We supply motion equipment to showrooms and training rooms, where visitors want to see a load moved in every direction.
We need a six-axis hexapod motion platform that shakes, sways and tilts a test load or a simulator seat.

1. We expect to sell 30 a year. It is a middle-priced product: cost matters, but not at the expense of payload or travel.
2. It carries 300 kg, with the payload's centre of mass up to 500 mm above the mounting face, and heaves it at 7 m/s².
3. Travel from mid-height, one direction at a time: heave 130 mm each way, surge and sway 150 mm each way, roll and pitch 15° each way, yaw 20° each way.
4. It heaves at 300 mm/s or faster.
5. At mid-height the mounting face is no more than 1.2 m above the floor. In any position the machine stays within a floor area of 2 m by 2 m.
6. It weighs no more than 450 kg. Two people roll it across a flat floor and level it where it stands.
7. With payloads up to 50 kg it runs without being fixed to the floor. Above that, floor bolts are acceptable.
8. The payload's frame is held by six M10 screws from above, two by three on a 100 mm grid in the middle of the mounting face.
9. Our control cabinet stands apart. It feeds the motors with 3 × 220 V, 7.2 kW in all, and supplies 24 V and 5 V for everything else. The machine connects to it by plugs.
10. If power fails, the platform stays where it is. If control fails, the ends of travel are caught mechanically.
11. It works indoors, in a dry room with a clean floor, and must not drip oil or grease.
12. Routine care must not need a leg to be taken apart.

**Design reasoning**

## What one leg has to push

The payload and a top of about 40 kg, heaved at 7 m/s², weigh 340 × 16.8 = 5.7 kN. At the lowest required position the legs stand flattest (vertical share 0.75), so each pushes 5.7 / 6 / 0.75 = 1.3 kN. A 15° tilt with the mass 500 mm up adds roughly 0.9 kN to the worst leg. I design for 2.2 kN in use and for the drive's full peak as the limit load.

## Where the legs stand

The lower joints sit in pairs near three base corners, 702 mm from the centre. The upper pairs are 418 mm out, turned 60°. At mid-height the joints are 700 mm apart vertically and 499 mm horizontally, so a leg is 860 mm long. A leg of 755 to 971 mm covers the brief:

| Movement | Leg lengths needed, mm |
|---|---|
| Heave ±130 | 757 to 968 |
| Surge, sway ±150 | 782 to 954 |
| Roll, pitch ±15° | 779 to 952 |
| Yaw ±20° | 789 to 951 |

The stroke is therefore 216 mm, and full heave is about 266 mm. A longer stroke would take room from the buffers.

## Choices that set the leg

| Choice | Loser | Why it loses |
|---|---|---|
| Motor folded back beside the barrel | Motor in line | It removes 75 mm of belt housing but adds about 210 mm of motor and coupling. The face rises to about 1,236 mm, over the limit |
| Ball screw | Trapezoidal screw | At about 45% efficiency the same motor gives 1.7 kN rated, below the 2.2 kN needed |
| Cardan joints and a swivel | Ball rod ends | They tilt about 15°; the upper joints need far more |
| 10 mm deck on tubes | 40 mm solid plate | The plate alone weighs 334 kg |

## Motor, belt and screw

A 1.2 kW servo motor gives 4 N m rated at 3,000 rpm and 12 N m peak. A 32:48 tooth belt and a 25 × 10 screw turn this into 4 × 1.5 × 2π × 0.85 / 0.01 = 3.2 kN rated, 9.6 kN peak and 333 mm/s.

The motor must also accelerate its own rotor. With ½ × 1.9 kg × (32.5 mm)² = 0.001 kg m², that takes about 5.7 N m. Pulleys and screw add 0.9 and the load 2.8, so the peak is about 9.4 N m.

At 12 N m the belt pulls 471 N, shared by about 15 teeth on the small pulley. Two jack screws tension it.

A back-to-back pair of 7204 B bearings takes thrust both ways. The screw runs up inside a 50 × 36 mm rod. At its thread relief the rod keeps 401 mm², so 9.6 kN gives 24 MPa.

In compression the yoke bears on the cover, which spans the belt pocket onto the housing's walls; its bending is to be tested. In tension the six M6 cover screws share unevenly, because four lie far out toward the motor. The two nearest the leg's axis take about 4.1 kN each, or 205 MPa.

## Joints that turn far enough

Each leg has a two-axis joint at either end. Keys stop the rod from turning in the barrel, so without a third rotation the leg would bind. A swivel with two 7203 B bearings at the rod's end gives it.

The seats point along the legs at mid-height, within 4° below and 9° above, so travel is used both ways. I estimate that the worst mixes of legs 740 and 990 mm long, which only pressed buffers allow, ask 25° of the lower pivots and 42° and 58° of the upper ones. The joints allow 35°, 45° and 60°.

Each yoke ear carries 4.8 kN at peak. The two walls beside its bore have about 68 mm² each, so the mean stress is 35 MPa. Bending raises it locally.

## Dry guides, and ends that catch

PTFE bands, a PTFE-lined bush and two acetal keys guide the rod without oil. Limit switches open 2 mm past the stroke and polyurethane buffers start at 10 mm. The switches close again at 14 mm, which a pressed buffer allows, so the drives must hold the stop until it is reset. Stopping from 333 mm/s in those 8 mm takes 7 m/s², which the drive can give: the 6.6 N m that its turning parts need for 6 m/s² along the leg become 7.7, and the load's 2.8 makes it 10.5 of 12. An unbraked leg brings 59 J. A 15 mm buffer of 90 Shore A would stop it within 5 mm and load the screw and its bearings with 23.6 kN. The buffers are 32 mm thick and of 80 Shore A, about half as stiff a material. That leaves 15 / 32 / 2 = 0.234 of the stiffness, so the leg goes in by 10 mm and the load is 23.6 × √0.234 = 11.4 kN. For the bearing pair this counts as 0.52 × 11.4 = 5.9 kN, against a static rating of about 16 kN. The screw is ordered for 20 kN. Spring-applied brakes in the motors hold the legs, since a ball screw runs back under load.

## Base and top

The deck spreads the leg loads into 40 mm square tubes. Three levelling casters carry it. They hang under solid bars of 100 × 40 mm, welded to the short rails, so that their feet stand 940 mm from the centre. If two of them carry the whole machine with 50 kg, each bar bends with 12.5 MPa. Pads in the frame's corners have open slots for six M16 floor bolts, and 60 mm between pad and rib lets fingers reach the heads.

The top is 22 mm aluminium, 26 kg. Steel of equal stiffness would be 15 mm thick and weigh 52 kg, all of it moving.

## Pieces at 30 machines a year

| Pieces | Material | Process, and what it asks |
|---|---|---|
| Deck, anchor pads | S235 | Laser; flat outlines, holes finished in jigs |
| Rails, ribs | S235 tube | Sawn; one 30° mitre throughout |
| Foot arms | S235 bar | Sawn, drilled and tapped |
| Pedestals | Cast iron | Sand cast; draft, milled base and facets |
| Yokes, 720 a year | 42CrMo4 | Investment cast; only flange, pilot, screw holes and bores machined |
| Barrels | 6063-T6 | Own extrusion; key grooves and switch slots run full length |
| Top plate, corner blocks, housings | 6061-T6 | Milled; pocket corners suit a cutter |
| Bearing blocks, front caps | 6061-T6 | Square milled, seats turned |
| Rods | C45 | Turned, ground, hard-chromed |
| Swivel pins, rod flanges | C45 | Turned; flats milled |
| Guide keys | Acetal | Milled from plate, tapped |
| Guide covers, their gaskets | 6061-T6 and NBR sheet | Laser and punch; flat outlines |

Motors, screws, bearings, belts, cardan crosses, casters and connectors are bought.

## Cables

Each leg's power, encoder and switch cables are tied together, hang in a loop and run under the base to a junction box. Its lid carries three sockets for the cabinet, each serving two legs' motors, and a board with a lamp for each limit switch.

## Building and greasing it

The base is welded and painted first. The cardan joints are pressed together on the bench. Each leg is built from its screw outward, then bolted to its pedestal and propped. The top hangs from a hoist while each leg is run out to its seat.

The screw and swivel bearings are sealed for life. With a leg 138 mm out, the ball nut's nipple lies behind a plug in the barrel, and each guide key behind a screwed cover. A long M4 screw, turned through the key against the piston, jacks it out. The keys are changed one at a time, so that the other keeps the rod from turning. The crosses have their own nipples. Plugged holes in the belt cover give access to the motor plate's clamping screws.

## Check against the brief

| Need | Verdict |
|---|---|
| 30 a year, middle price | Processes suit the number; not costed, so the price is still to be worked out |
| 300 kg at 7 m/s² | 9.4 of 12 N m at peak by calculation; motor heating to be tested |
| Travel | Stroke covers every movement; joint clearance to be tested |
| 300 mm/s heave | Met: 389 mm/s at +130 mm, the slowest place |
| Face under 1.2 m | Met: 1,075 mm |
| 2 m by 2 m | Met: no motor or plug reaches 350 mm from its lower joint, so 1.99 m at most |
| 450 kg, rolled and levelled | Estimated 385 kg, to be weighed; casters and feet fitted, two people's push to be tested |
| 50 kg unfixed | Tips at 8.5 m/s² by calculation, against 6 in a stop on the brakes; to be tested |
| Payload screws | Met: six M10 threads, two by three on a 100 mm grid in the middle |
| Supply | 220 V and three sockets as asked; six × 1.2 kW is shaft power, so the draw with losses and peaks is to be worked out against the cabinet's 7.2 kW |
| Hold and catch | 11.4 kN on a buffer by calculation, but at least 24.5 kN, over the screw's 20 kN, if the drive pushes on at its peak, which stays open until its torque is cut in time or screw and buffers are sized for it; holding and catching to be tested |
| No drips | Dry guides, sealed bearings; greased screw and crosses to be tested |
| Care without dismantling | Ball nut, belt tension and guide keys are reached from outside; a narrow grease nozzle's way to the crosses to be tested |

Weak spots:

- **Upper joints:** they keep only 2° to 3° in hand, and I estimate 0.3 mm between yokes with legs of 730 and 1,000 mm. Thinner ears would cost strength. Cast ears can stray by more than this gap and break a joint when they touch, so the legs are caught sooner: the buffers start at 745 and 981 mm and, pressed in by 10 mm, stop them at 735 and 991 mm. The joint angles at these lengths are still to be worked out. The gap that this leaves is to be measured, and ears that stray too far must be ground back.
- **Standing loose:** with the feet inside the frame, 706 mm from the centre, I estimate tipping at 6.4 m/s² sideways with 50 kg, while a stop on the brakes alone gives about 6. That margin is too thin near visitors. At 940 mm the tipping line lies 470 mm off the centre instead of 353, which gives 6.4 × 470 / 353 = 8.5 m/s², but only when the feet are screwed down. Above 50 kg the floor bolts are needed.
- **Buffers:** the 11.4 kN is still a fifth over the drive's peak, and it counts a leg whose drive has let go. One that pushes on at its peak loads the screw and its bearings with at least 9.6 + √(9.6² + 11.4²) = 24.5 kN, more than the 20 kN that the screw is ordered for. It presses the buffer in by up to 22 mm, so the legs may pass 730 and 1,000 mm and the yokes touch. This case is still open: before release, a latching circuit outside the drive must cut its torque ahead of the buffer, or screw and buffers must be sized for this load. The test has to cover it too.
- **Guide keys:** they run dry and wear; they are the cheap part of the pair. Without a way in from the side, changing them would mean opening the leg, so the barrel has a covered opening for each.

The gap in the upper joints, the buffers and the loose stand are tested before release.

design.py (build123d, millimetres) builds the pieces and their assembly, and ends with product, the parts list, where each made piece names the folder of its shop programs. Its other words: bodies: what moves as one, the first standing still; joins: how the copies of a body hold; joints: a tree, each at 0 in the pose drawn; loops: pins that close a linkage; couples: gears, screws, belts and cables; cables: drawn only; order: each copy with the way it comes from, and how far; show: about six seconds of the product at work; in_place: wound, tied or threaded where it sits; carries: the load of its use; yearly: how many are made in a year; spec: the ratings, loads, sizes and flows of such a product; drives: what moves each axis; tools: tool points with their payload; unit: two parts of one bought reducer or screw. Part 1 of 3:

FILE: design.py
"""Six-axis motion platform: six folded-back servo cylinders with cardan joints between a welded base and a top plate."""
from math import acos, asin, cos, degrees, radians, sin, sqrt, tan

from build123d import *


# ---------------------------------------------------------------- sizes
CLEAR = {3: 3.4, 4: 4.5, 5: 5.5, 6: 6.6, 8: 9, 10: 11}  # clearance holes
PITCH = {3: 0.5, 4: 0.7, 5: 0.8, 6: 1, 8: 1.25, 10: 1.5, 12: 1.75}  # coarse threads
LEAD_IN = 0.5  # chamfer on bores, spigots and shaft ends
RAMP_ANGLE = 20  # of a lead-in that a seal or a guide band passes
EDGE_BREAK = 0.5  # chamfer on cut edges that a hand meets; where none is drawn, the program or the tumbler breaks the edge
PLAY, SPIGOT_PLAY, SLOT_PLAY = 0.04, 0.1, 0.3  # come off a journal, a turned spigot, and what slides in an extruded slot
PRESS, FIRM = 0.04, 0.1  # go onto what is pressed into a reamed or bored hole, and into a turned one
CORNERS = (90, 210, 330)  # directions of the base's corners
POSE = ((59, 55, 1080), (1, -1.5, -6))  # middle of the top face; roll, pitch, yaw
NEUTRAL_Z = 1075

# Base
BASE_LONG, BASE_SHORT, DECK_T = 1280, 155, 10
TUBE, TUBE_WALL, TUBE_R = 40, 3, 4
CASTER_H, CASTER_AT, CASTER_PLATE, CASTER_PLATE_T, CASTER_HOLES = 102, 934, 90, 6, 70
RIB_AT, PAD_FROM, PAD_AT, PAD_T = 550, 630, 700, 10  # fingers pass between rib and pad to the anchor bolts' heads
ANCHOR_SLOT, ANCHORS = 17.5, [(-40, 75), (-40, -75)]  # open slots in each anchor pad, for foundation bolts ISO 4017 M16 x 130
BASE_CORNER = (2 * BASE_LONG + BASE_SHORT) / sqrt(12)  # centre to a short side
BASE_SIDE = (BASE_LONG + 2 * BASE_SHORT) / sqrt(12)  # centre to a long side
DECK_Z = CASTER_H + TUBE
LONG_RAIL_L, SHORT_RAIL_L = (side - TUBE * tan(radians(30)) for side in (BASE_LONG, BASE_SHORT))
RIB_L = 2 * (BASE_SIDE - TUBE - RIB_AT / 2) / cos(radians(30))
FOOT_ARM_L, FOOT_ARM_W = 200, 100  # the casters' feet stand outside the frame, to keep the loose machine from tipping
DOWEL_D, DOWEL_L, DOWEL_DEPTH, DOWEL_TIGHT = 8, 20, 12, 7.98
DOWEL_SLOT_L, DOWEL_SLOT_W = 10, DOWEL_D + PLAY  # for the second dowel of a pair

# Pedestal: origin in the middle of its outer lower edge, x outward
PED_DEPTH, PED_WIDTH, PED_H, PED_RIDGE_H = 148, 250, 122, 43
PED_RIDGE_ANGLE, PED_FACET_ANGLE = 30, 14
PED_SEAT_ALONG, PED_SEAT_ACROSS, PED_SEAT_CLOCK = 90, 67, 7
PED_BOLTS = [(-50, 0, 70), (-129, 0, 40), (-129, 83, 15), (-129, -83, 15)]  # x, y, height of the head's seat
PED_DOWELS = [(-136, 45), (-136, -45)]
PED_POCKET_AT, PED_POCKET, PED_POCKET_R, PED_ROOF = (-66, 46), (100, 62), 20, 18
PED_DRAFT, PED_POCKET_DRAFT, PED_FILLET = 1, 2, 6
PED_EDGE = 1  # chamfer round the facets, wider than the cast walls stray

# Top plate, and corner block: origin in the middle of its outer edge on the plate, x outward
TOP_LONG, TOP_SHORT, TOP_T = 720, 160, 22
TOP_CORNER = (2 * TOP_LONG + TOP_SHORT) / sqrt(12)
LOAD_GRID, LOAD_HOLES, LOAD_THREAD_L = 100, (2, 3), 14  # M10 for the payload
CORNER_DEPTH, CORNER_WIDTH, CORNER_H, CORNER_FACET_ANGLE = 100, 168, 63, 27
CORNER_SEAT_IN, CORNER_SEAT_ACROSS, CORNER_SEAT_CLOCK = 49, 49, -45
CORNER_BOLTS = [(-87, 70), (-87, -70), (-13, 0)]
CORNER_HEAD_Z, CORNER_THREAD_L = 13, 14.5
CORNER_DOWELS = [(-CORNER_SEAT_IN, 62), (-CORNER_SEAT_IN, -62)]

# Cardan joint
YOKE_D, YOKE_T, YOKE_PCD, YOKE_REACH = 90, 6, 78, 50  # reach: flange face to cross
YOKE_PILOT_D, YOKE_PILOT_H, YOKE_PLAY, YOKE_RECESS, YOKE_THREAD_L, YOKE_SCREW_L = 47, 2, 0.15, 2.5, 12, 16
YOKE_BOLT_ANGLES, LOWER_SWING, UPPER_PITCH, UPPER_ROLL = range(30, 360, 60), 35, 45, 60
EAR_IN, EAR_OUT, EAR_R, EAR_NECK, EAR_ROOT, EAR_EDGE = 25, 39, 18, 3, 21, 2.5  # neck: degrees past the widest line
THROAT_Z, THROAT_TOP, EAR_FLARE = 8, 26, 3  # the throat passes the other yoke's ears, and the flared tips pass the cross
TULIP = [(33.5, 0), (32.5, YOKE_T), (32.5, 13), (35.5, 21), (41, 38), (42, 54), (34, 70)]  # radius, height
HEAD_RELIEF_D, HEAD_RELIEF_H = 11.5, 25  # room in the ear's neck to stand a screw and its key; it runs out below the eye
CUP_D, CROSS_SPAN, CUP_L, CUP_FLOOR = 26, 70, 16, 3  # cardan cross kit 26 x 70; the floor counts with its thrust disc
CROSS_HUB_D, CROSS_HUB_T, CROSS_ARM_D, TRUNNION_D, GREASE_WAY = 26, 18, 17, 15, 3
CLIP_D, CLIP_T, CLIP_GROOVE = 27.2, 1.2, 1.3  # DIN 472 for a 26 bore
CLIP_SPAN = CROSS_SPAN + 2 * CLIP_T  # over the grooves' outer walls, which take the cross's thrust

# Cylinder: heights count from the lower cross, x points to the motor
LEG_SHORTEST, STROKE, LEAD = 755, 216, 10
HOUSING_W, HOUSING_IN, HOUSING_H, HOUSING_R, COVER_T = 130, 62, 63, 3, 12
MOTOR_X = 142
HOUSING_OUT = MOTOR_X + HOUSING_W / 2
POCKET_IN, POCKET_OUT, POCKET_W, POCKET_R, POCKET_H, COVER_LIP, LIP_PLAY = 46, 186, 94, 20, 36, 2, 0.1
COVER_BOLTS = [(x, s * y) for x, y in ((-15, 56), (90, 56), (196, 38)) for s in (1, -1)]
COVER_THREAD_L, NUT_THREAD_L, RETAINER_THREAD_L, TIE_THREAD_L = 15, 15, 12, 25
PLATE_T, PLATE_BORE, PLATE_BOLTS, BELT_TAKE_UP, KEY_HOLE_D = 16, 64, (44, 76), 3, 12
JACK_GAP, JACK_Y, JACK_Z, JACK_HEAD, JACK_THREAD_L = 10, 40, 9, 3.5, 18  # two M5 in the motor plate's edge push it off the housing's step
STEP_X = MOTOR_X - HOUSING_W / 2 - JACK_GAP
TIE_SQUARE, TIE_SEAT, TIE_BORE = 89, 14, 18  # ISO 15552 size 100: four M10
BARREL, BARREL_R, BARREL_L, BARREL_BORE = 110, 10, 420, 92
FLUTES, FLUTE_W, FLUTE_DEPTH = (-39, -32, 32, 39), 2, 1
GROOVE_FACES, GROOVE_AT, GROOVE_W, GROOVE_DEPTH = (90, 180), 23, 5, 2  # a wider pair on the inner face, and opposite the switches
SLOT_X, SLOT_MOUTH, SLOT_W, SLOT_LIP, SLOT_DEPTH = 21, 5.3, 6.5, 1.5, 5  # cylinder T-slot, size 8, for drop-in switches 5 wide
KEYWAY_W, KEYWAY_TO, HONING = 12.3, 50.5, 0.25  # two grooves
SPIGOT_D, SPIGOT_L, CAP_SPIGOT_L = 102, 10, 12
ORING_BORE, ORING_CORD, ORING_GROOVE, ORING_AT = 99, 2, 2.65, 5.5
BARREL_RAMP = 0.8  # a side, at the mouths of the O-rings' seats and of the bore
BARREL_RAMP_L = BARREL_RAMP / tan(radians(RAMP_ANGLE))
BLOCK_H, BLOCK_PILOT_D, BLOCK_PILOT_H = 45, 60, 4
CAP_T, CAP_BOSS_D, CAP_BOSS_H, CAP_SEAT, CAP_SINK_D = 18, 76, 3, 8, 17
BUSH_D, BUSH_L, BUSH_PRESS, WIPER_D, WIPER_H = 55, 25, 0.05, 60, 7  # wrapped bush to ISO 3547; its H7 seat closes it by the press, to a bore of 50.00
BUFFER_D, BUFFER_BORE, BUFFER_H, BUFFER_RIM_D, BUFFER_RIM_H = 84, 62, 32, 101.5, 3
RUN_OUT = 10  # stroke's end to buffer; from full speed the drive stops 7 mm after the switch opens
HOUSING_Z = YOKE_REACH + COVER_T
BLOCK_Z = HOUSING_Z + HOUSING_H
BARREL_Z = BLOCK_Z + BLOCK_H
CAP_Z = BARREL_Z + BARREL_L
PORT_Z, PORT_THREAD = 373, 10  # M10 x 1; with the leg 138 mm out, the ball nut's grease nipple stands behind this port
SWITCH_L, SWITCH_BEYOND = 30, 8  # a switch sees the magnet 6 mm off, so it is open from 2 to 14 mm past the stroke's end
BREATHER_Z, BREATHER_THREAD = 195, 10  # M10 x 1, behind the motor

# Ball screw 25 x 10 (DIN 69051) and its bearings
SCREW_D, SCREW_END_D, SCREW_TIP_D, SCREW_TOP, TIP_L, TIP_FLATS = 25, 16, 15, 545, 20, 13
TIP_PLAY = 0.3  # the end washer lands on the screw's tip, and leaves the acetal bush free
TIP_Z = SCREW_TOP + TIP_L + TIP_PLAY
SCREW_BEARING = (20, 47, 14)  # 7204 B: bore, outside, width
BEARING_Z, LOCK_NUT_D, LOCK_NUT_H, BLOCK_THROAT = 131, 32, 9.6, 41
UNDERCUT, UNDERCUT_W = 1.6, 2  # ends a lock nut's thread; half of it lies under the bearing
COLLAR_D, COLLAR_L, SEAL_D, SEAL_H, SEAL_AT = 28, 18, 40, 7, 6
COLLAR_TIP_D = 25.5  # ISO 6194 lead-in for a 28 lip seal
RETAINER_D, RETAINER_NOSE, RETAINER_PCD, RETAINER_SINK_D, RETAINER_SEAT, RETAINER_GAP = 73, 3, 60, 9.5, 13, 0.8
NUT_D, NUT_L, NUT_FLANGE_D, NUT_FLANGE_T, NUT_FLATS, NUT_PCD = 40, 64, 62, 12, 48, 51
NUT_BOLT_ANGLES, NUT_PORT_ANGLE = (-45, 0, 45, 135, 180, 225), 22.5
NUT_TURN = -90 - NUT_PORT_ANGLE  # its grease port faces the barrel's
COLLAR_Z = BEARING_Z + 2 * SCREW_BEARING[2]
RETAINER_H = BARREL_Z + SPIGOT_L - COLLAR_Z  # flush with the block, as the buffer's seat
BLOCK_FLOOR = COLLAR_Z - BLOCK_Z + RETAINER_NOSE - RETAINER_GAP  # the retainer's nose clamps the outer rings before its flange lands

# Piston and rod, at the shortest length; heights on the piston count from its lower face
PISTON_Z = BARREL_Z + SPIGOT_L + BUFFER_H + RUN_OUT
PISTON_L = CAP_Z - CAP_SPIGOT_L - BUFFER_H - RUN_OUT - STROKE - PISTON_Z
PISTON_D, PISTON_SINK = 91, 19
BAND_ROOT, BAND_W, BANDS = 87, 9.7, (20, 85)
MAGNET_ROOT, MAGNET_W, MAGNET_AT = 83, 8, 64
GUIDE_L, GUIDE_W, GUIDE_R, GUIDE_AT, GUIDE_FLOOR, GUIDE_PLAY, GUIDE_ANGLES = 30, 12, 3, 47, 39, 0.1, (0, 180)
GUIDE_GAP = 0.8  # to the groove's floor: the keys bear on their flanks only
GUIDE_H = KEYWAY_TO - GUIDE_GAP - GUIDE_FLOOR
GREASE_D, VENT_D, VENT_PCD, VENT_ANGLES = 11, 6, 74, range(45, 360, 90)
GREASE_AT = PISTON_SINK - NUT_FLANGE_T / 2
GUIDE_PORT, GUIDE_PORT_Z, GUIDE_PORT_DEPTH = (GUIDE_L + 2, GUIDE_W + 1), PORT_Z + GUIDE_AT - GREASE_AT, 5  # the keys stand here when the nipple is at its port; the cut ends above their flanks
GUIDE_COVER, GUIDE_COVER_T, GUIDE_GASKET_T, GUIDE_COVER_SCREWS = (46, 40), 3, 1, [(0, 15), (0, -15)]
ROD_D, ROD_BORE, ROD_END = 50, 36, 105  # end: rod to upper cross
ROD_PLAY, CHROME_UM = 0.04, 20  # as plated the rod is 50 f7, which the bush asks for
ROD_GROUND_D = ROD_D - ROD_PLAY - 2 * CHROME_UM / 1000
ROD_THREAD, ROD_THREAD_L, PLUG_THREAD, PLUG_L, FINE = 45, 23, 39, 20, 1.5
RELIEF_W, INNER_RELIEF_W, RELIEF_UNDER = 3, 4, 2.5  # thread reliefs
ROD_L = LEG_SHORTEST - ROD_END - PISTON_Z - PISTON_L
MAGNET_Z = PISTON_Z + MAGNET_AT + MAGNET_W / 2
SWITCHES = [(SLOT_X, MAGNET_Z - SWITCH_BEYOND), (-SLOT_X, MAGNET_Z + STROKE + SWITCH_BEYOND)]

# Swivel in the rod flange
FLANGE_T, HUB_D, SWIVEL_COLLAR_D, SWIVEL_COLLAR_H, SWIVEL_FLATS, HUB_FLATS_H = 10, 55, 54, 8, 50, 16
SWIVEL_BEARING = (17, 40, 12)  # 7203 B
SWIVEL_SHOULDER_D, SWIVEL_SHOULDER_H, SWIVEL_THREAD_L, SWIVEL_NUT_D, SWIVEL_NUT_H, SWIVEL_THROAT = 23, 15, 11.5, 28, 8.7, 34
SWIVEL_H = ROD_END - YOKE_REACH
HUB_L = SWIVEL_H - SWIVEL_COLLAR_H - 0.5
HUB_SCREW_AT, HUB_SCREW_L, HUB_THREAD_L, HUB_WAY = 4, 4, 5.2, 2  # an M4 grub screw
SHIM_BORE, SHIM_T = 28, 0.5  # chosen to measure, so that the yoke lands with the outer rings clamped
SLEEVE_L = SWIVEL_H - YOKE_PILOT_H - SHIM_T - SWIVEL_SHOULDER_H - 2 * SWIVEL_BEARING[2]

# Servo motor, 130 flange: heights count from its mounting face
MOTOR_FLANGE_T, MOTOR_BODY_L, MOTOR_L = 12, 112, 156
MOTOR_CAP, MOTOR_CAP_D, MOTOR_CAP_FOOT, MOTOR_CAP_FLUTE = 104, 118, 9, 11  # the encoder's cap: over flats, over corners, its screws' seat and their flutes
MOTOR_PILOT_D, MOTOR_PILOT_H, MOTOR_PCD, SHAFT_D, SHAFT_L = 110, 6, 145, 22, 54.5
MOTOR_SEAMS, MOTOR_RIM_D, MOTOR_CAP_PCD, RATING_PLATE, RATING_PLATE_Z, EYE_Z = (30, 100), 123, 108, (28, 56), 65, 21
SOCKETS = [(85, 96), (137, 71)]  # power and encoder: height, and the plug's face from the axis
SOCKET_D, PLUG_ELBOW, PLUG_OUTLET, PLUG_DROOP = 32, 52, 70, 27
SOCKET_SCREWS, PLUG_FLUTES, SADDLE, SADDLE_AT, SADDLE_SCREWS = 29.4, 12, (8, 36, 12), 40, 28  # the socket's flange is MS3102, shell 20

# Belt drive, HTD 5M
BELT_PITCH, BELT_W, BELT_BACK, CORD_LINE = 5, 20, 1.7, 0.57
MOTOR_TEETH, SCREW_TEETH = 32, 48
TOOTH_DEPTH, TOOTH_ROOT_R, TOOTH_TIP_R, TOOTH_FLANK = 2.2, 1.6, 0.48, 6  # the 5M groove; flank in degrees
PULLEY_Z, PULLEY_L, PULLEY_HUB_D, PULLEY_FACE, PULLEY_STEP = 70, 47, 34, 22, 3
RIM_D, RIM_BORE, RIM_T = 58, 42, 2
SPACER_D, SPACER_T, SPACER_EDGE = 28, 5, 0.3
MOTOR_KEY, SCREW_KEY, KEY_L, KEY_AT = (8, 7, 4), (5, 5, 3), 32, 22  # DIN 6885: width, height, depth in the shaft
WASHER_D, WASHER_T, WASHER_SINK = 30, 4, 13.5
MOTOR_PULLEY_D, SCREW_PULLEY_D = (round(z * BELT_PITCH / radians(180) - 2 * CORD_LINE, 2) for z in (MOTOR_TEETH, SCREW_TEETH))

# Junction box under the rear left rail: origin in the middle of its mouth, x along the rail, y up, z outward
BOX_SIDE, BOX_L, BOX_H, BOX_DEPTH, BOX_T, BOX_BEND = 150, 640, 70, 70, 2, 2
END_T, HANGER_W, MOUTH_T, MOUTH_RIM, GASKET_T, GASKET_GAP = 3, 54, 5, 12, 3, 2
PANEL, PANEL_R, PANEL_SCREW_PITCH, PANEL_SCREW_COUNT = (BOX_L + 2 * END_T, BOX_H), 1, 124, 6
MOUTH, MOUTH_R = [side - 2 * MOUTH_RIM for side in PANEL], 3
PORTS_X, BOARD_X, EARTH_X = (-80, 230, 75), -225, -200  # an entry plate and a socket for the two legs of each corner
STUD_HEAD_D, STUD_HEAD_T, STUD_L, LUG_T, LUG_L = 18, 2.5, 16, 1, 22
ENTRY, ENTRY_T, ENTRY_WINDOW, ENTRY_HOLES = (150, 46), 8, (122, 28), (136, 32)
SOCKET, SOCKET_H, SOCKET_WINDOW, SOCKET_HOLES = (93, 43), 28, (66, 35), (83, 32)  # size 10B bulkhead housing
BOARD, BOARD_T, STANDOFF_D, STANDOFF_H = (120, 42), 1.6, 4.2, 10
BOARD_HOLES = [(x, y) for x in (-55, 0, 55) for y in (-16, 16)]
BOARD_PLUGS, BOARD_OUTLET = [(x, 8) for x in (-45, -30, -15, 15, 30, 45)], (27, -12)
LAMP_WINDOW, PANE, PANE_R, PANE_T = (104, 10), (116, 22), 2, 2
CABLE_D = {"power": 10, "encoder": 7, "switches": 6}
ENTRY_Y = {"power": 12, "encoder": 30, "switches": 48}
BUNDLE_D, CABLE_TIE_W = 17, 4.8
BOX_AT, BOX_Z = BASE_SIDE - GASKET_GAP - BOX_T - SOCKET_H, CASTER_H - 1 - BOX_H / 2  # the sockets end flush with the base's edge
BOX_BACK, PANEL_FACE = -MOUTH_T - BOX_DEPTH, GASKET_GAP + BOX_T
PANEL_SCREWS = [((k - (PANEL_SCREW_COUNT - 1) / 2) * PANEL_SCREW_PITCH, s * (BOX_H - MOUTH_RIM) / 2) for k in range(PANEL_SCREW_COUNT) for s in (1, -1)]

UP = (Align.CENTER, Align.CENTER, Align.MIN)
DOWN = (Align.CENTER, Align.CENTER, Align.MAX)
FLIP = Rot(180, 0, 0)
RADIAL = Plane(x_dir=(0, 0, 1), z_dir=(1, 0, 0), origin=(0, 0, 0)).location  # turns z to +x


# ---------------------------------------------------------------- shared features
def polar(r, angle):
    return r * cos(radians(angle)), r * sin(radians(angle))


def grid(w, h):
    return [(x * w / 2, y * h / 2) for x, y in ((1, 1), (-1, 1), (-1, -1), (1, -1))]


def triangle(long, short, first):
    """Corners of a triangle with its tips cut off; the first short side looks toward that angle."""
    reach = (2 * long + short) / sqrt(12)
    return [tuple(Vector(reach, s * short / 2).rotate(Axis.Z, first + turn))[:2] for turn in (0, 120, 240) for s in (-1, 1)]


def corner_plan(short, width, depth):
    """Plan of a block that lies flush in such a tip."""
    flush = (width - short) / 2 / tan(radians(30))
    half = [(0, short / 2), (-flush, width / 2), (-depth, width / 2)]
    return half + [(x, -y) for x, y in reversed(half)]


def outline(points):
    with BuildSketch() as sketch:
        Polygon(*points, align=None)
    return sketch.sketch


def turned(*points):
    """Half section for a revolve about Z, from (diameter, z) or (diameter, z, chamfer)."""
    plain, corners = [Vector(p[0] / 2, p[1]) for p in points], []
    for k, (p, here) in enumerate(zip(points, plain)):
        neighbours = (plain[k - 1], plain[(k + 1) % len(plain)])
        corners += [here + (n - here).normalized() * p[2] for n in neighbours] if len(p) > 2 else [here]
    return Plane.XZ * Face(Wire.make_polygon(corners))


def ring(bore, outside, h, edge=LEAD_IN):
    return turned((bore, 0, edge), (outside, 0, edge), (outside, h, edge), (bore, h, edge))


def drilled(d, depth):
    """A blind hole into -z at each current place, ending in the drill's point."""
    Cylinder(d / 2, depth, align=DOWN, mode=Mode.SUBTRACT)
    with Locations((0, 0, -depth)):
        Cone(0, d / 2, 0.3 * d, align=DOWN, mode=Mode.SUBTRACT)


def tapped(d, depth):
    """A blind thread into -z at each current place; the core hole goes two pitches further."""
    Cylinder(d / 2, depth, align=DOWN, mode=Mode.SUBTRACT)
    drilled(round(d - PITCH[d], 1), depth + 2 * PITCH[d])


def lead_in(d):
    """Chamfers the mouth of a bore that goes into -z at each current place."""
    Cone(d / 2 - LEAD_IN, d / 2 + LEAD_IN, 2 * LEAD_IN, align=DOWN, mode=Mode.SUBTRACT)


def ramp(d):
    """Eases a ring into the barrel's bore of that size, which goes into -z at each current place."""
    Cone(d / 2, d / 2 + BARREL_RAMP, BARREL_RAMP_L, align=DOWN, mode=Mode.SUBTRACT)


def yoke_seat():
    """Pilot recess and six M6 for a yoke, at each current place."""
    Cylinder(YOKE_PILOT_D / 2, YOKE_RECESS, align=DOWN, mode=Mode.SUBTRACT)
    lead_in(YOKE_PILOT_D)
    with PolarLocations(YOKE_PCD / 2, len(YOKE_BOLT_ANGLES), YOKE_BOLT_ANGLES[0]):
        tapped(6, YOKE_THREAD_L)


def dowel_seats(hole, slot):
    """In the underside, for two dowels in a row along y: a reamed hole locates the piece, and a slot clocks it whatever their distance"""
    with Locations(Pos(*hole) * FLIP):
        drilled(DOWEL_D + PLAY / 2, DOWEL_DEPTH)
        lead_in(DOWEL_D)
    with BuildSketch() as plan, Locations(slot):
        SlotOverall(DOWEL_SLOT_L, DOWEL_SLOT_W, rotation=90)
    extrude(plan.sketch, DOWEL_DEPTH, mode=Mode.SUBTRACT)
    chamfer(edges(Select.LAST).group_by(Axis.Z)[0], LEAD_IN)


def undercut(d, z):
    """Rising points of a turned section: the relief between a journal and its lock nut's thread."""
    low, high = z - UNDERCUT_W / 2, z + UNDERCUT_W / 2
    return (d, low), (d - UNDERCUT, low), (d - UNDERCUT, high), (d, high)


def keyseat(shaft, key, z):
    """Sketch of a keyseat's floor on the +x side of a shaft."""
    with BuildSketch(Plane((shaft / 2 - key[2], 0, z), x_dir=(0, 0, 1), z_dir=(1, 0, 0))) as seat:
        SlotOverall(KEY_L, key[0])
    return seat.sketch


def pedestal_facet(side):
    return Pos(-PED_DEPTH, 0, PED_RIDGE_H) * Rot(0, -PED_RIDGE_ANGLE, 0) * Rot(-side * PED_FACET_ANGLE, 0, 0)


def pedestal_seat(side):
    return pedestal_facet(side) * Pos(PED_SEAT_ALONG, side * PED_SEAT_ACROSS, 0) * Rot(0, 0, side * PED_SEAT_CLOCK)


def corner_facet(side):
    return Pos(-CORNER_SEAT_IN, 0, CORNER_H) * Rot(-side * CORNER_FACET_ANGLE, 0, 0)


def corner_seat(side):
    return corner_facet(side) * Pos(0, side * CORNER_SEAT_ACROSS, 0) * Rot(0, 0, side * CORNER_SEAT_CLOCK)


PEDESTALS = [Rot(0, 0, a) * Pos(BASE_CORNER, 0, 0) for a in CORNERS]
NUT_PORT = Rot(0, 0, NUT_PORT_ANGLE) * Pos(NUT_FLANGE_D / 2, 0, -NUT_FLANGE_T / 2) * RADIAL
JACKS = [Pos(-HOUSING_W / 2, s * JACK_Y, JACK_Z) * Rot(0, -90, 0) for s in (1, -1)]
HUB_PORT = Pos(0, HUB_D / 2, HUB_SCREW_AT - HUB_L) * Rot(-90, 0, 0)
GUIDE_PORTS = [Rot(0, 0, a) * Pos(BARREL / 2, 0, GUIDE_PORT_Z) * RADIAL for a in GUIDE_ANGLES]
TOP_CORNERS = [Rot(0, 0, a + 60) * Pos(TOP_CORNER, 0, 0) * FLIP for a in CORNERS]


# ---------------------------------------------------------------- base
def make_deck():
    with BuildPart() as deck:
        extrude(outline(triangle(BASE_LONG, BASE_SHORT, CORNERS[0])), DECK_T)
        chamfer(deck.edges().filter_by(Plane.XY), EDGE_BREAK)
        with Locations(*PEDESTALS):
            with Locations(*[bolt[:2] for bolt in PED_BOLTS]):
                Hole(10 / 2)
            with Locations(*PED_DOWELS):
                Hole(DOWEL_TIGHT / 2)
    return deck.part


def mitred_tube(length):
    """Square tube along x, this long on its axis; both ends lean 30 degrees, and its long side is +y."""
    with BuildPart() as tube:
        with BuildSketch(Plane.YZ):
            RectangleRounded(TUBE, TUBE, TUBE_R)
            RectangleRounded(TUBE - 2 * TUBE_WALL, TUBE - 2 * TUBE_WALL, TUBE_R - TUBE_WALL, mode=Mode.SUBTRACT)
        extrude(amount=length / 2 + TUBE, both=True)
        for end in (1, -1):
            split(bisect_by=Plane((end * length / 2, 0, 0), z_dir=(end * cos(radians(30)), -sin(radians(30)), 0)), keep=Keep.BOTTOM)
    return tube.part


def make_long_rail():
    return mitred_tube(LONG_RAIL_L)


def make_short_rail():
    return mitred_tube(SHORT_RAIL_L)


def make_rib():
    """Runs across a corner"""
    return mitred_tube(RIB_L)


def pad_outline():
    ends = (PAD_FROM, BASE_CORNER - TUBE)
    half = [(r - PAD_AT, (BASE_SIDE - TUBE - r / 2) / cos(radians(30))) for r in ends]
    return [(x, -y) for x, y in half] + half[::-1]


def make_anchor_pad():
    """Welded between the three rails of a corner; the foundation bolts slide into its free edge"""
    with BuildPart() as pad:
        extrude(outline(pad_outline()), PAD_T)
        with BuildSketch():
            for x, y in ANCHORS:
                SlotCenterPoint((PAD_FROM - PAD_AT, y), (x, y), ANCHOR_SLOT)
        extrude(amount=PAD_T, mode=Mode.SUBTRACT)
    return pad.part


def make_foot_arm():
    """Solid bar, welded to the middle of a short rail, with a caster under it; its inner end is x = 0"""
    with BuildPart() as arm:
        Box(FOOT_ARM_L, FOOT_ARM_W, TUBE, align=(Align.MIN, Align.CENTER, Align.MIN))
        chamfer(arm.faces().sort_by(Axis.X)[-1].edges(), 5)  # it ends at ankle height
        with Locations(*[Pos(CASTER_AT - BASE_CORNER + x, y) * FLIP for x, y in grid(CASTER_HOLES, CASTER_HOLES)]):
            tapped(8, 14)
    return arm.part


def pedestal_body(stock=0):
    """The solid wedge, with that much stock on its base and its facets."""
    with BuildPart() as body:
        extrude(Pos(0, 0, -stock) * outline(corner_plan(BASE_SHORT, PED_WIDTH, PED_DEPTH)), PED_H + stock, taper=PED_DRAFT)
        for side in (1, -1):
            split(bisect_by=Plane(pedestal_facet(side)).offset(stock), keep=Keep.BOTTOM)
    return body.part


def pedestal_pocket(side, stock=0):
    """Cored from below under each seat"""
    with BuildPart() as pocket:
        with BuildSketch(Plane.XY.offset(-stock)), Locations((PED_POCKET_AT[0], side * PED_POCKET_AT[1])):
            RectangleRounded(*PED_POCKET, PED_POCKET_R)
        extrude(amount=PED_H, taper=PED_POCKET_DRAFT)
        roof = Plane(pedestal_facet(side)).offset(-PED_ROOF)
        split(bisect_by=roof, keep=Keep.BOTTOM)
        fillet(pocket.faces().filter_by(roof).edges(), PED_FILLET)
    return pocket.part


def make_pedestal():
    wedge, pockets = pedestal_body(), [pedestal_pocket(side) for side in (1, -1)]
    with BuildPart() as pedestal:
        add(wedge)
        walls = [face for face in pedestal.faces() if abs(face.normal_at().Z) < 0.1]
        chamfer([edge for wall in walls for edge in wall.edges() if edge.bounding_box().min.Z > 1], PED_EDGE)
        add(pockets, mode=Mode.SUBTRACT)
        with Locations(pedestal_seat(1), pedestal_seat(-1)):
            yoke_seat()
        for bolt in PED_BOLTS:
            with Locations(bolt):
                Hole(CLEAR[10] / 2)
                Cylinder(TIE_BORE / 2, PED_H, align=UP, mode=Mode.SUBTRACT)
        dowel_seats(*PED_DOWELS)
    return pedestal.part


def make_junction_box():
    """A channel that lies open toward the base's edge; the outside of its back is z = 0"""
    with BuildPart() as box:
        with BuildSketch(Plane.YZ):
            RectangleRounded(BOX_H, 2 * BOX_DEPTH, BOX_BEND + BOX_T, align=(Align.CENTER, Align.MIN))
            offset(amount=-BOX_T, mode=Mode.SUBTRACT)
        extrude(amount=BOX_L / 2, both=True)
        split(bisect_by=Plane.XY.offset(BOX_DEPTH), keep=Keep.BOTTOM)
        with Locations(*[(x, 0) for x in PORTS_X]):
            Box(*ENTRY_WINDOW, BOX_T, align=UP, mode=Mode.SUBTRACT)
            with Locations(*grid(*ENTRY_HOLES)):
                Hole(CLEAR[4] / 2)
    return box.part


def box_end_outline():
    half = [(BOX_DEPTH / 2, -BOX_H / 2), (BOX_DEPTH / 2, BOX_H / 2), (HANGER_W / 2, BOX_H / 2), (HANGER_W / 2, DECK_Z - BOX_Z)]
    return half + [(-x, y) for x, y in reversed(half)]


def make_box_end():
    """Closes an end of the channel, and reaches up behind the rail to the deck"""
    with BuildPart() as end:
        extrude(outline(box_end_outline()), END_T)
    return end.part


def mouth_rim(hole_d):
    with BuildSketch() as rim:
        RectangleRounded(*PANEL, PANEL_R)
        RectangleRounded(*MOUTH, MOUTH_R, mode=Mode.SUBTRACT)
        with Locations(*PANEL_SCREWS):
            Circle(hole_d / 2, mode=Mode.SUBTRACT)
    return rim.sketch


def make_box_frame():
    """Welded round the box's mouth, and tapped for the panel"""
    with BuildPart() as frame:
        extrude(mouth_rim(4), MOUTH_T)
    return frame.part


def make_box_gasket():
    """Closed-cell EPDM; the panel squeezes it by a third"""
    with BuildPart() as gasket:
        extrude(mouth_rim(CLEAR[4]), GASKET_T)
    return gasket.part


def make_box_panel():
    """The box's lid; sockets and switch board come out with it"""
    with BuildPart() as panel:
        with BuildSketch():
            RectangleRounded(*PANEL, PANEL_R)
            with Locations(*PANEL_SCREWS):
                Circle(CLEAR[4] / 2, mode=Mode.SUBTRACT)
            with Locations(*[(x, 0) for x in PORTS_X]):
                Rectangle(*SOCKET_WINDOW, mode=Mode.SUBTRACT)
                with Locations(*grid(*SOCKET_HOLES)):
                    Circle(CLEAR[4] / 2, mode=Mode.SUBTRACT)
            with Locations((BOARD_X, 0)):
                RectangleRounded(*LAMP_WINDOW, PANE_R, mode=Mode.SUBTRACT)
                with Locations(*BOARD_HOLES):
                    Circle(STANDOFF_D / 2, mode=Mode.SUBTRACT)
        extrude(amount=BOX_T)
        rims = [rim for face in panel.faces().filter_by(Axis.Z) for rim in (face.outer_wire(), face.inner_wires().sort_by_distance((BOARD_X, 0))[0])]
        chamfer([edge for rim in rims for edge in rim.edges()], EDGE_BREAK)
    return panel.part


def make_lamp_pane():
    """Bonded behind the panel's window, over the board's lamps"""
    with BuildPart() as pane:
        with BuildSketch():
            RectangleRounded(*PANE, PANE_R)
        extrude(amount=PANE_T)
    return pane.part


def make_switch_board():
    """Fuses the switches' supply, shows each switch on a lamp and gathers them on one cable"""
    with BuildPart() as board:
        with BuildSketch():
            Rectangle(*BOARD)
            with Locations(*BOARD_HOLES):
                Circle(3.2 / 2, mode=Mode.SUBTRACT)
        extrude(amount=BOARD_T)
    return board.part


# ---------------------------------------------------------------- top
def make_top_plate():
    """Its underside is z = 0."""
    with BuildPart() as plate:
        extrude(outline(triangle(TOP_LONG, TOP_SHORT, CORNERS[0] + 60)), TOP_T)
        chamfer(plate.edges().filter_by(Plane.XY), EDGE_BREAK)
        with Locations(*TOP_CORNERS):
            with Locations(*CORNER_BOLTS):
                tapped(10, CORNER_THREAD_L)
            with Locations(*CORNER_DOWELS):
                drilled(DOWEL_TIGHT, DOWEL_DEPTH)
        with Locations((0, 0, TOP_T)), GridLocations(LOAD_GRID, LOAD_GRID, *LOAD_HOLES):
            tapped(10, LOAD_THREAD_L)
            lead_in(10)
    return plate.part


def make_corner_block():
    with BuildPart() as block:
        extrude(outline(corner_plan(TOP_SHORT, CORNER_WIDTH, CORNER_DEPTH)), CORNER_H + 1)
        for side in (1, -1):
            split(bisect_by=Plane(corner_facet(side)), keep=Keep.BOTTOM)
        chamfer([edge for edge in block.faces().filter_by(Axis.X).edges() if edge.bounding_box().min.Z > 1], EDGE_BREAK)
        chamfer(block.edges().group_by(Axis.Z)[0], EDGE_BREAK)
        with Locations(corner_seat(1), corner_seat(-1)):
            yoke_seat()
        with Locations(*[(*at, CORNER_HEAD_Z) for at in CORNER_BOLTS]):
            Hole(CLEAR[10] / 2)
            Cylinder(TIE_BORE / 2, CORNER_H, align=UP, mode=Mode.SUBTRACT)
        dowel_seats(*CORNER_DOWELS)
    return block.part


# ---------------------------------------------------------------- cardan joint
def yoke_body():
    """The yoke as cast: a tulip on a round flange, cut to two ears. The cups' axis is x."""
    with BuildPart() as relief:
        Cylinder(HEAD_RELIEF_D / 2, HEAD_RELIEF_H, align=UP)
        with Locations((0, 0, HEAD_RELIEF_H)):
            Sphere(HEAD_RELIEF_D / 2, arc_size1=0, align=UP)
    with BuildPart() as body:
        with BuildSketch(Plane.XZ):
            with BuildLine():
                Spline(*TULIP)
                Polyline(TULIP[-1], (0, TULIP[-1][1]), (0, 0), TULIP[0])
            make_face()
        revolve(axis=Axis.Z)
        with BuildSketch(Plane.YZ):
            with BuildLine():
                left, right = [(s * EAR_R * cos(radians(EAR_NECK)), YOKE_REACH - EAR_R * sin(radians(EAR_NECK))) for s in (-1, 1)]
                crown = ThreePointArc(left, (0, YOKE_REACH + EAR_R), right)
                TangentArc(right, (EAR_ROOT, 0), tangent=crown % 1)
                TangentArc(left, (-EAR_ROOT, 0), tangent=-(crown % 0))
                Line((-EAR_ROOT, 0), (EAR_ROOT, 0))
            make_face()
        extrude(amount=YOKE_D, both=True, mode=Mode.INTERSECT)
        Cylinder(YOKE_D / 2, YOKE_T, align=UP)
        rims = [e for e in body.edges().filter_by(GeomType.BSPLINE) if abs(e.center().X) > EAR_R and e.center().Z > YOKE_T + 1 and e.bounding_box().size.Y > 0.1]
        root = body.faces().filter_by(Plane.XY).sort_by(Axis.Z)[-1].inner_wires().edges()
        fillet(rims + root, EAR_EDGE)
        with BuildSketch(Plane.XZ):
            with Locations((0, THROAT_TOP)):
                Ellipse(EAR_IN, THROAT_TOP - THROAT_Z)
            half = [(EAR_IN, THROAT_TOP), (EAR_IN, YOKE_REACH), (EAR_IN + 2 * EAR_FLARE, YOKE_REACH + 2 * EAR_R)]
            Polygon(*half, *[(-x, z) for x, z in reversed(half)], align=None)
        extrude(amount=YOKE_D, both=True, mode=Mode.SUBTRACT)
        with Locations((0, 0, YOKE_T)), PolarLocations(YOKE_PCD / 2, len(YOKE_BOLT_ANGLES), YOKE_BOLT_ANGLES[0]):
            add(relief, mode=Mode.SUBTRACT)
        with Locations(*[(s * (EAR_OUT + EAR_R), 0, YOKE_REACH) for s in (1, -1)]):
            Box(2 * EAR_R, YOKE_D, YOKE_REACH, mode=Mode.SUBTRACT)
    return body.part


def make_yoke():
    with BuildPart() as yoke:
        add(yoke_body())
        revolve(turned((0, 0), (0, -YOKE_PILOT_H), (YOKE_PILOT_D - YOKE_PLAY, -YOKE_PILOT_H, LEAD_IN), (YOKE_PILOT_D - YOKE_PLAY, 0)), Axis.Z)
        with Locations(FLIP), PolarLocations(YOKE_PCD / 2, len(YOKE_BOLT_ANGLES), YOKE_BOLT_ANGLES[0]):
            Hole(CLEAR[6] / 2, YOKE_T)
        with Locations(*[Pos(s * EAR_OUT, 0, YOKE_REACH) * Rot(0, s * 90, 0) for s in (1, -1)]):
            Cylinder(CUP_D / 2, EAR_OUT, align=DOWN, mode=Mode.SUBTRACT)
            lead_in(CUP_D)
            with Locations((0, 0, CLIP_SPAN / 2 - EAR_OUT)):
                Cylinder(CLIP_D / 2, CLIP_GROOVE, align=DOWN, mode=Mode.SUBTRACT)
    return yoke.part


# ---------------------------------------------------------------- cylinder
def housing_plan():
    with BuildSketch() as plan:
        with Locations(((HOUSING_OUT - HOUSING_IN) / 2, 0)):
            RectangleRounded(HOUSING_IN + HOUSING_OUT, HOUSING_W, HOUSING_R)
    return plan.sketch


def pocket_plan(less=0):
    with BuildSketch() as plan:
        with Locations(((POCKET_OUT - POCKET_IN) / 2, 0)):
            RectangleRounded(POCKET_IN + POCKET_OUT - 2 * less, POCKET_W - 2 * less, POCKET_R - less)
    return plan.sketch


def make_belt_cover():
    """Carries the leg's thrust into the lower yoke; its lip fits the housing's pocket."""
    with BuildPart() as cover:
        extrude(housing_plan(), COVER_T)
        extrude(pocket_plan(LIP_PLAY), COVER_T + COVER_LIP)
        chamfer(cover.edges().group_by(Axis.Z)[-1] + cover.edges().group_by(Axis.Z)[0], LEAD_IN)
        with Locations(*COVER_BOLTS):
            Hole(CLEAR[6] / 2)
        with Locations((MOTOR_X, 0)), Locations(*grid(*PLATE_BOLTS)):
            Hole(KEY_HOLE_D / 2)  # a key reaches the motor plate's clamping screws with the leg in place
        with Locations(FLIP):
            Cylinder(YOKE_PILOT_D / 2, YOKE_RECESS, align=DOWN, mode=Mode.SUBTRACT)
            lead_in(YOKE_PILOT_D)
        with PolarLocations(YOKE_PCD / 2, len(YOKE_BOLT_ANGLES), YOKE_BOLT_ANGLES[0] + 90):
            Hole(6 / 2)
    return cover.part


def make_belt_housing():
    with BuildPart() as housing:
        extrude(housing_plan(), HOUSING_H)
        with Locations((STEP_X, 0, HOUSING_H - PLATE_T)):
            Box(2 * HOUSING_W, 2 * HOUSING_W, PLATE_T, align=(Align.MIN, Align.CENTER, Align.MIN), mode=Mode.SUBTRACT)
        chamfer(housing.edges().group_by(Axis.Z)[-1], EDGE_BREAK)
        extrude(pocket_plan(), POCKET_H, mode=Mode.SUBTRACT)
        with Locations(*grid(TIE_SQUARE, TIE_SQUARE)):
            Hole(CLEAR[10] / 2)
            Cylinder(TIE_BORE / 2, HOUSING_H - TIE_SEAT, align=UP, mode=Mode.SUBTRACT)
        with Locations((0, 0, HOUSING_H)):
            Hole(BLOCK_PILOT_D / 2)
            lead_in(BLOCK_PILOT_D)
        with BuildSketch():
            with Locations((MOTOR_X, 0)):
                Circle(PLATE_BORE / 2)
                with Locations(*grid(*PLATE_BOLTS)):
                    SlotCenterToCenter(2 * BELT_TAKE_UP, CLEAR[6])
        extrude(amount=HOUSING_H, mode=Mode.SUBTRACT)
        with Locations(*[Pos(*at) * FLIP for at in COVER_BOLTS]):
            tapped(6, COVER_THREAD_L)
    return housing.part


def make_motor_plate():
    """Two jack screws slide it on the housing to tension the belt. Pilot and holes suit a 130 servo flange."""
    with BuildPart() as plate:
        with BuildSketch():
            RectangleRounded(HOUSING_W, HOUSING_W, HOUSING_R)
        extrude(amount=PLATE_T)
        with Locations((0, 0, PLATE_T)):
            CounterBoreHole(PLATE_BORE / 2, (MOTOR_PILOT_D + SPIGOT_PLAY) / 2, MOTOR_PILOT_H + 0.5)
            lead_in(MOTOR_PILOT_D + SPIGOT_PLAY)
        with PolarLocations(MOTOR_PCD / 2, 4, 45):
            Hole(8 / 2)
        with Locations(*grid(*PLATE_BOLTS)):
            Hole(6 / 2)
        with Locations(*JACKS):
            tapped(5, JACK_THREAD_L)
    return plate.part


def barrel_plan():
    with BuildSketch() as plan:
        RectangleRounded(BARREL, BARREL, BARREL_R)
    return plan.sketch


def oring_groove(z):
    return turned(*[(d, z + s * ORING_GROOVE / 2) for d, s in ((ORING_BORE, -1), (BARREL, -1), (BARREL, 1), (ORING_BORE, 1))])


def make_bearing_block():
    """Holds the screw's bearing pair, and closes the barrel's lower end."""
    top, seat, floor = BLOCK_H + SPIGOT_L, BEARING_Z - BLOCK_Z, BLOCK_FLOOR
    with BuildPart() as block:
        extrude(barrel_plan(), BLOCK_H)
        revolve(turned((0, -BLOCK_PILOT_H), (BLOCK_PILOT_D - SPIGOT_PLAY, -BLOCK_PILOT_H, LEAD_IN), (BLOCK_PILOT_D - SPIGOT_PLAY, BLOCK_H),
                       (SPIGOT_D - SPIGOT_PLAY, BLOCK_H), (SPIGOT_D - SPIGOT_PLAY, top, LEAD_IN), (0, top)), Axis.Z)
        revolve(oring_groove(BLOCK_H + ORING_AT), Axis.Z, mode=Mode.SUBTRACT)
        revolve(turned((0, -BLOCK_PILOT_H), (BLOCK_THROAT, -BLOCK_PILOT_H), (BLOCK_THROAT, seat), (SCREW_BEARING[1], seat), (SCREW_BEARING[1], floor, LEAD_IN),
                       (RETAINER_D + 1, floor), (RETAINER_D + 1, top), (0, top)), Axis.Z, mode=Mode.SUBTRACT)
        with Locations((0, 0, top)):
            lead_in(RETAINER_D + 1)
        with Locations(*grid(TIE_SQUARE, TIE_SQUARE)):
            Hole(CLEAR[10] / 2)
        with Locations((0, 0, floor)), PolarLocations(RETAINER_PCD / 2, 4, 45):
            tapped(5, RETAINER_THREAD_L)
    return block.part


def make_bearing_retainer():
    """Clamps the outer rings, carries the lip seal and backs the lower buffer"""
    nose = SCREW_BEARING[1] - 0.1
    with BuildPart() as retainer:
        revolve(turned((BLOCK_THROAT, 0), (nose, 0, LEAD_IN), (nose, RETAINER_NOSE), (RETAINER_D, RETAINER_NOSE, LEAD_IN), (RETAINER_D, RETAINER_H, LEAD_IN),
                       (SEAL_D, RETAINER_H, LEAD_IN), (SEAL_D, SEAL_AT), (COLLAR_D + 4, SEAL_AT), (COLLAR_D + 4, 2), (BLOCK_THROAT, 2)), Axis.Z)
        with Locations((0, 0, RETAINER_H)), PolarLocations(RETAINER_PCD / 2, 4, 45):
            CounterBoreHole(CLEAR[5] / 2, RETAINER_SINK_D / 2, RETAINER_H - RETAINER_SEAT)
    return retainer.part


def make_screw_collar():
    """Widens the screw's shoulder for the inner rings; hardened and ground for the lip seal, which goes on over its tapered end"""
    bore, taper = SCREW_BEARING[0] + PLAY, (COLLAR_D - COLLAR_TIP_D) / 2 / tan(radians(RAMP_ANGLE))
    with BuildPart() as collar:
        revolve(turned((bore, 0, LEAD_IN), (COLLAR_D, 0, LEAD_IN), (COLLAR_D, COLLAR_L - taper), (COLLAR_TIP_D, COLLAR_L), (bore, COLLAR_L, LEAD_IN)), Axis.Z)
    return collar.part


def barrel_section(stock=0):
    """As extruded it has that much stock in its bore."""
    with BuildSketch() as section:
        RectangleRounded(BARREL, BARREL, BARREL_R)
        Circle(BARREL_BORE / 2 - stock, mode=Mode.SUBTRACT)
        Rectangle(2 * KEYWAY_TO, KEYWAY_W, mode=Mode.SUBTRACT)
        with PolarLocations(BARREL / 2, 4), Locations(*[(0, y) for y in FLUTES]):
            Rectangle(2 * FLUTE_DEPTH, FLUTE_W, mode=Mode.SUBTRACT)
        with Locations(*[Rot(0, 0, a) * Pos(BARREL / 2, s * GROOVE_AT) for a in GROOVE_FACES for s in (1, -1)]):
            Rectangle(2 * GROOVE_DEPTH, GROOVE_W, mode=Mode.SUBTRACT)
        for x, _ in SWITCHES:
            with Locations((x, -BARREL / 2)):
                Rectangle(SLOT_MOUTH, 2 * SLOT_DEPTH, mode=Mode.SUBTRACT)
                with Locations((0, SLOT_LIP)):
                    Rectangle(SLOT_W, SLOT_DEPTH - SLOT_LIP, align=(Align.CENTER, Align.MIN), mode=Mode.SUBTRACT)
        with Locations(*grid(TIE_SQUARE, TIE_SQUARE)):
            Circle(8.5 / 2, mode=Mode.SUBTRACT)  # ports at the core size of M10
    return section.sketch


def make_barrel():
    with BuildPart() as barrel:
        extrude(barrel_section(), BARREL_L)
        for end, spigot in ((FLIP, SPIGOT_L), (Pos(0, 0, BARREL_L), CAP_SPIGOT_L)):
            with Locations(end):
                Cylinder(SPIGOT_D / 2, spigot + BUFFER_RIM_H, align=DOWN, mode=Mode.SUBTRACT)
                ramp(SPIGOT_D)
                with Locations((0, 0, -spigot - BUFFER_RIM_H)):
                    ramp(BARREL_BORE)
                with Locations(*grid(TIE_SQUARE, TIE_SQUARE)):
                    Cylinder(10 / 2, TIE_THREAD_L, align=DOWN, mode=Mode.SUBTRACT)
        with Locations(Pos(BARREL / 2, 0, BREATHER_Z - BARREL_Z) * RADIAL):
            Hole(BREATHER_THREAD / 2, 6)  # opens into a key's groove
        with Locations(Pos(0, -BARREL / 2, PORT_Z - BARREL_Z) * Rot(90, 0, 0)):
            Hole(PORT_THREAD / 2, 12)
        for port in GUIDE_PORTS:
            with Locations(Pos(0, 0, -BARREL_Z) * port):
                with Locations(*GUIDE_COVER_SCREWS):
                    tapped(4, 7)
            with BuildSketch(Plane(Pos(0, 0, -BARREL_Z) * port)):
                RectangleRounded(*GUIDE_PORT, GUIDE_R)
            extrude(amount=-GUIDE_PORT_DEPTH, mode=Mode.SUBTRACT)  # a guide key comes out here
    return barrel.part

def make_front_cap():
    """Its face on the barrel is z = 0."""
    top, low = CAP_T + CAP_BOSS_H, -CAP_SPIGOT_L
    with BuildPart() as cap:
        extrude(barrel_plan(), CAP_T)
        revolve(turned((0, low), (SPIGOT_D - SPIGOT_PLAY, low, LEAD_IN), (SPIGOT_D - SPIGOT_PLAY, CAP_T), (CAP_BOSS_D, CAP_T), (CAP_BOSS_D, top, 1), (0, top)), Axis.Z)
        revolve(oring_groove(-ORING_AT), Axis.Z, mode=Mode.SUBTRACT)
        revolve(turned((0, low), (BUSH_D, low), (BUSH_D, low + BUSH_L), (ROD_D + 2, low + BUSH_L),
                       (ROD_D + 2, top - WIPER_H + 2), (WIPER_D, top - WIPER_H + 2), (WIPER_D, top), (0, top)), Axis.Z, mode=Mode.SUBTRACT)
        with Locations((0, 0, top)):
            lead_in(WIPER_D)
        with Locations(Pos(0, 0, low) * FLIP):
            lead_in(BUSH_D)
        with Locations((0, 0, CAP_T)), Locations(*grid(TIE_SQUARE, TIE_SQUARE)):
            CounterBoreHole(CLEAR[10] / 2, CAP_SINK_D / 2, CAP_T - CAP_SEAT)
    return cap.part


def make_buffer():
    """Polyurethane of 80 Shore A, its rim clamped between a spigot and the barrel's step. An unbraked leg, 59 J, presses it in by 10 mm"""
    with BuildPart() as buffer:
        revolve(turned((BUFFER_BORE, 0), (BUFFER_RIM_D, 0), (BUFFER_RIM_D, BUFFER_RIM_H, LEAD_IN), (BUFFER_D, BUFFER_RIM_H, 1), (BUFFER_D, BUFFER_H, 1), (BUFFER_BORE, BUFFER_H, 1)), Axis.Z)
    return buffer.part


def make_piston():
    """Joins ball nut and rod, and carries guide bands, magnet and keys"""
    thread = PISTON_L - ROD_THREAD_L - RELIEF_W
    with BuildPart() as piston:
        revolve(turned((NUT_FLANGE_D + 2, 0, LEAD_IN), (PISTON_D, 0, 1), (PISTON_D, PISTON_L, 1), (ROD_THREAD, PISTON_L, LEAD_IN), (ROD_THREAD, thread + INNER_RELIEF_W),
                       (ROD_THREAD + 1, thread + INNER_RELIEF_W), (ROD_THREAD + 1, thread), (NUT_D + PLAY, thread), (NUT_D + PLAY, PISTON_SINK, LEAD_IN), (NUT_FLANGE_D + 2, PISTON_SINK)), Axis.Z)
        for root, z, w in [(BAND_ROOT, z, BAND_W) for z in BANDS] + [(MAGNET_ROOT, MAGNET_AT, MAGNET_W)]:
            revolve(turned((root, z), (BARREL, z), (BARREL, z + w), (root, z + w)), Axis.Z, mode=Mode.SUBTRACT)
        with Locations(*[Pos(*polar(NUT_PCD / 2, a + NUT_TURN), PISTON_SINK) * FLIP for a in NUT_BOLT_ANGLES]):
            tapped(6, NUT_THREAD_L)
        for angle in GUIDE_ANGLES:
            with BuildSketch(Plane(Rot(0, 0, angle) * Pos(GUIDE_FLOOR, 0, GUIDE_AT) * RADIAL)):
                RectangleRounded(GUIDE_L + GUIDE_PLAY, GUIDE_W + GUIDE_PLAY, GUIDE_R)
            extrude(amount=GUIDE_H, mode=Mode.SUBTRACT)
        with Locations(Pos(0, -PISTON_D / 2, GREASE_AT) * Rot(90, 0, 0)):
            Hole(GREASE_D / 2, PISTON_D / 2)  # the grease gun's nozzle passes here to the nipple in the nut's flange
        with Locations(*[polar(VENT_PCD / 2, a) for a in VENT_ANGLES]):
            Hole(VENT_D / 2)  # air passes from one side of the piston to the other
    return piston.part


def make_guide_key():
    """Two run dry in the barrel's grooves and keep the nut from turning; they wear, and the barrel doesn't"""
    with BuildPart() as key:
        with BuildSketch():
            RectangleRounded(GUIDE_L, GUIDE_W, GUIDE_R)
        extrude(amount=GUIDE_H)
        chamfer(key.edges().group_by(Axis.Z)[0], LEAD_IN)
        Hole(4 / 2)  # M4: a screw turned through it against the piston jacks the key out
    return key.part


def make_guide_cover():
    """Closes the barrel's opening over a guide key"""
    with BuildPart() as cover:
        with BuildSketch():
            RectangleRounded(*GUIDE_COVER, GUIDE_R)
            with Locations(*GUIDE_COVER_SCREWS):
                Circle(CLEAR[4] / 2, mode=Mode.SUBTRACT)
        extrude(amount=GUIDE_COVER_T)
    return cover.part


def make_guide_gasket():
    """Keeps the ball nut's grease in the barrel"""
    with BuildPart() as gasket:
        with BuildSketch():
            RectangleRounded(*GUIDE_COVER, GUIDE_R)
            RectangleRounded(*GUIDE_PORT, GUIDE_R, mode=Mode.SUBTRACT)
            with Locations(*GUIDE_COVER_SCREWS):
                Circle(CLEAR[4] / 2, mode=Mode.SUBTRACT)
        extrude(amount=GUIDE_GASKET_T)
    return gasket.part


def make_rod():
    """As ground, before its chrome; its shoulder on the piston is z = 0."""
    socket = ROD_L - PLUG_L - 2
    with BuildPart() as rod:
        revolve(turned((ROD_BORE, -ROD_THREAD_L, LEAD_IN), (ROD_THREAD, -ROD_THREAD_L, 1), (ROD_THREAD, -RELIEF_W), (ROD_THREAD - RELIEF_UNDER, -RELIEF_W), (ROD_THREAD - RELIEF_UNDER, 0),
                       (ROD_GROUND_D, 0), (ROD_GROUND_D, ROD_L, 1), (PLUG_THREAD, ROD_L, LEAD_IN), (PLUG_THREAD, socket), (PLUG_THREAD + 1, socket),
                       (PLUG_THREAD + 1, socket - INNER_RELIEF_W), (ROD_BORE, socket - INNER_RELIEF_W)), Axis.Z)
    return rod.part


def make_tip_bush():
    """Steadies the screw's free end in the rod"""
    with BuildPart() as bush:
        revolve(ring(SCREW_TIP_D + PLAY, ROD_BORE - 0.5, TIP_L, 1), Axis.Z)
    return bush.part


def make_end_washer():
    """Draws a pulley against its shoulder, or keeps the tip bush on its journal; countersunk for ISO 10642 M6"""
    with BuildPart() as washer:
        revolve(turned((CLEAR[6], 0), (WASHER_D, 0), (WASHER_D, WASHER_T, LEAD_IN), (WASHER_SINK, WASHER_T), (CLEAR[6], WASHER_T - (WASHER_SINK - CLEAR[6]) / 2)), Axis.Z)
    return washer.part


def pulley(teeth, outside, length, bore, key, rims):
    """HTD 5M pulley with a keyed hub; with rims it has a step on each side of the teeth for a flange"""
    low, high, step = PULLEY_STEP, PULLEY_STEP + PULLEY_FACE, RIM_BORE + 2 * PRESS if rims else PULLEY_HUB_D
    seat = [(step, high + PULLEY_STEP, LEAD_IN), (PULLEY_HUB_D, high + PULLEY_STEP)] if rims else []
    with BuildSketch() as groove:
        with BuildLine():
            root = CenterArc((0, 0), TOOTH_ROOT_R, 90 + TOOTH_FLANK, 180 - 2 * TOOTH_FLANK)
            Polyline(root @ 0, root @ 0 + polar(TOOTH_DEPTH, TOOTH_FLANK), root @ 1 + polar(TOOTH_DEPTH, -TOOTH_FLANK), root @ 1)
        make_face()
    with BuildPart() as wheel:
        with BuildSketch(Plane.XY.offset(low)) as toothed:
            Circle(outside / 2)
            with PolarLocations(outside / 2 - TOOTH_DEPTH + TOOTH_ROOT_R, teeth):
                add(groove, mode=Mode.SUBTRACT)
            fillet([v for v in toothed.vertices() if Vector(v).length > outside / 2 - 0.01], TOOTH_TIP_R)
        extrude(amount=PULLEY_FACE)
        revolve(turned((0, 0), (step, 0, LEAD_IN), *seat, (PULLEY_HUB_D, length, LEAD_IN), (0, length)), Axis.Z)
        with Locations(FLIP, Pos(0, 0, length)):
            lead_in(bore)
        with BuildSketch():
            Circle(bore / 2)
            Rectangle(bore / 2 + key[1] - key[2] + 0.3, key[0], align=(Align.MIN, Align.CENTER))
        extrude(amount=length, mode=Mode.SUBTRACT)
    return wheel.part


def make_motor_pulley():
    return pulley(MOTOR_TEETH, MOTOR_PULLEY_D, PULLEY_L, SHAFT_D + PLAY / 2, MOTOR_KEY, rims=True)


def make_screw_pulley():
    return pulley(SCREW_TEETH, SCREW_PULLEY_D, PULLEY_L - SPACER_T, SCREW_END_D + PLAY / 2, SCREW_KEY, rims=False)


def make_pulley_spacer():
    """Steel between the screw's narrow shoulder and the aluminium hub: the end screw's 9 kN press 150 MPa on the one and 26 on the other"""
    with BuildPart() as spacer:
        revolve(ring(SCREW_END_D + PLAY, SPACER_D, SPACER_T, SPACER_EDGE), Axis.Z)
    return spacer.part


def make_pulley_flange():
    """Keeps the belt on the motor pulley; bevelled on the belt's side, z = 0"""
    with BuildPart() as flange:
        revolve(turned((RIM_BORE, 0, 0.3), (MOTOR_PULLEY_D + 1, 0), (RIM_D, 0.7), (RIM_D, RIM_T), (RIM_BORE, RIM_T)), Axis.Z)
    return flange.part


# ---------------------------------------------------------------- swivel
def make_swivel_pin():
    """Plugs the rod's end at z = 0; its stem carries the swivel's bearings."""
    stem, journal = SWIVEL_BEARING[0], SWIVEL_SHOULDER_H + 2 * SWIVEL_BEARING[2]
    with BuildPart() as pin:
        revolve(turned((0, -PLUG_L), (PLUG_THREAD, -PLUG_L, 1), (PLUG_THREAD, -RELIEF_W), (PLUG_THREAD - RELIEF_UNDER, -RELIEF_W), (PLUG_THREAD - RELIEF_UNDER, 0), (SWIVEL_COLLAR_D, 0, LEAD_IN),
                       (SWIVEL_COLLAR_D, SWIVEL_COLLAR_H, LEAD_IN), (SWIVEL_SHOULDER_D, SWIVEL_COLLAR_H), (SWIVEL_SHOULDER_D, SWIVEL_SHOULDER_H), (stem, SWIVEL_SHOULDER_H),
                       *undercut(stem, journal), (stem, journal + SWIVEL_THREAD_L, 0.8), (0, journal + SWIVEL_THREAD_L)), Axis.Z)
        Box(SWIVEL_FLATS, 2 * SWIVEL_COLLAR_D, 4 * SWIVEL_H, mode=Mode.INTERSECT)
    return pin.part
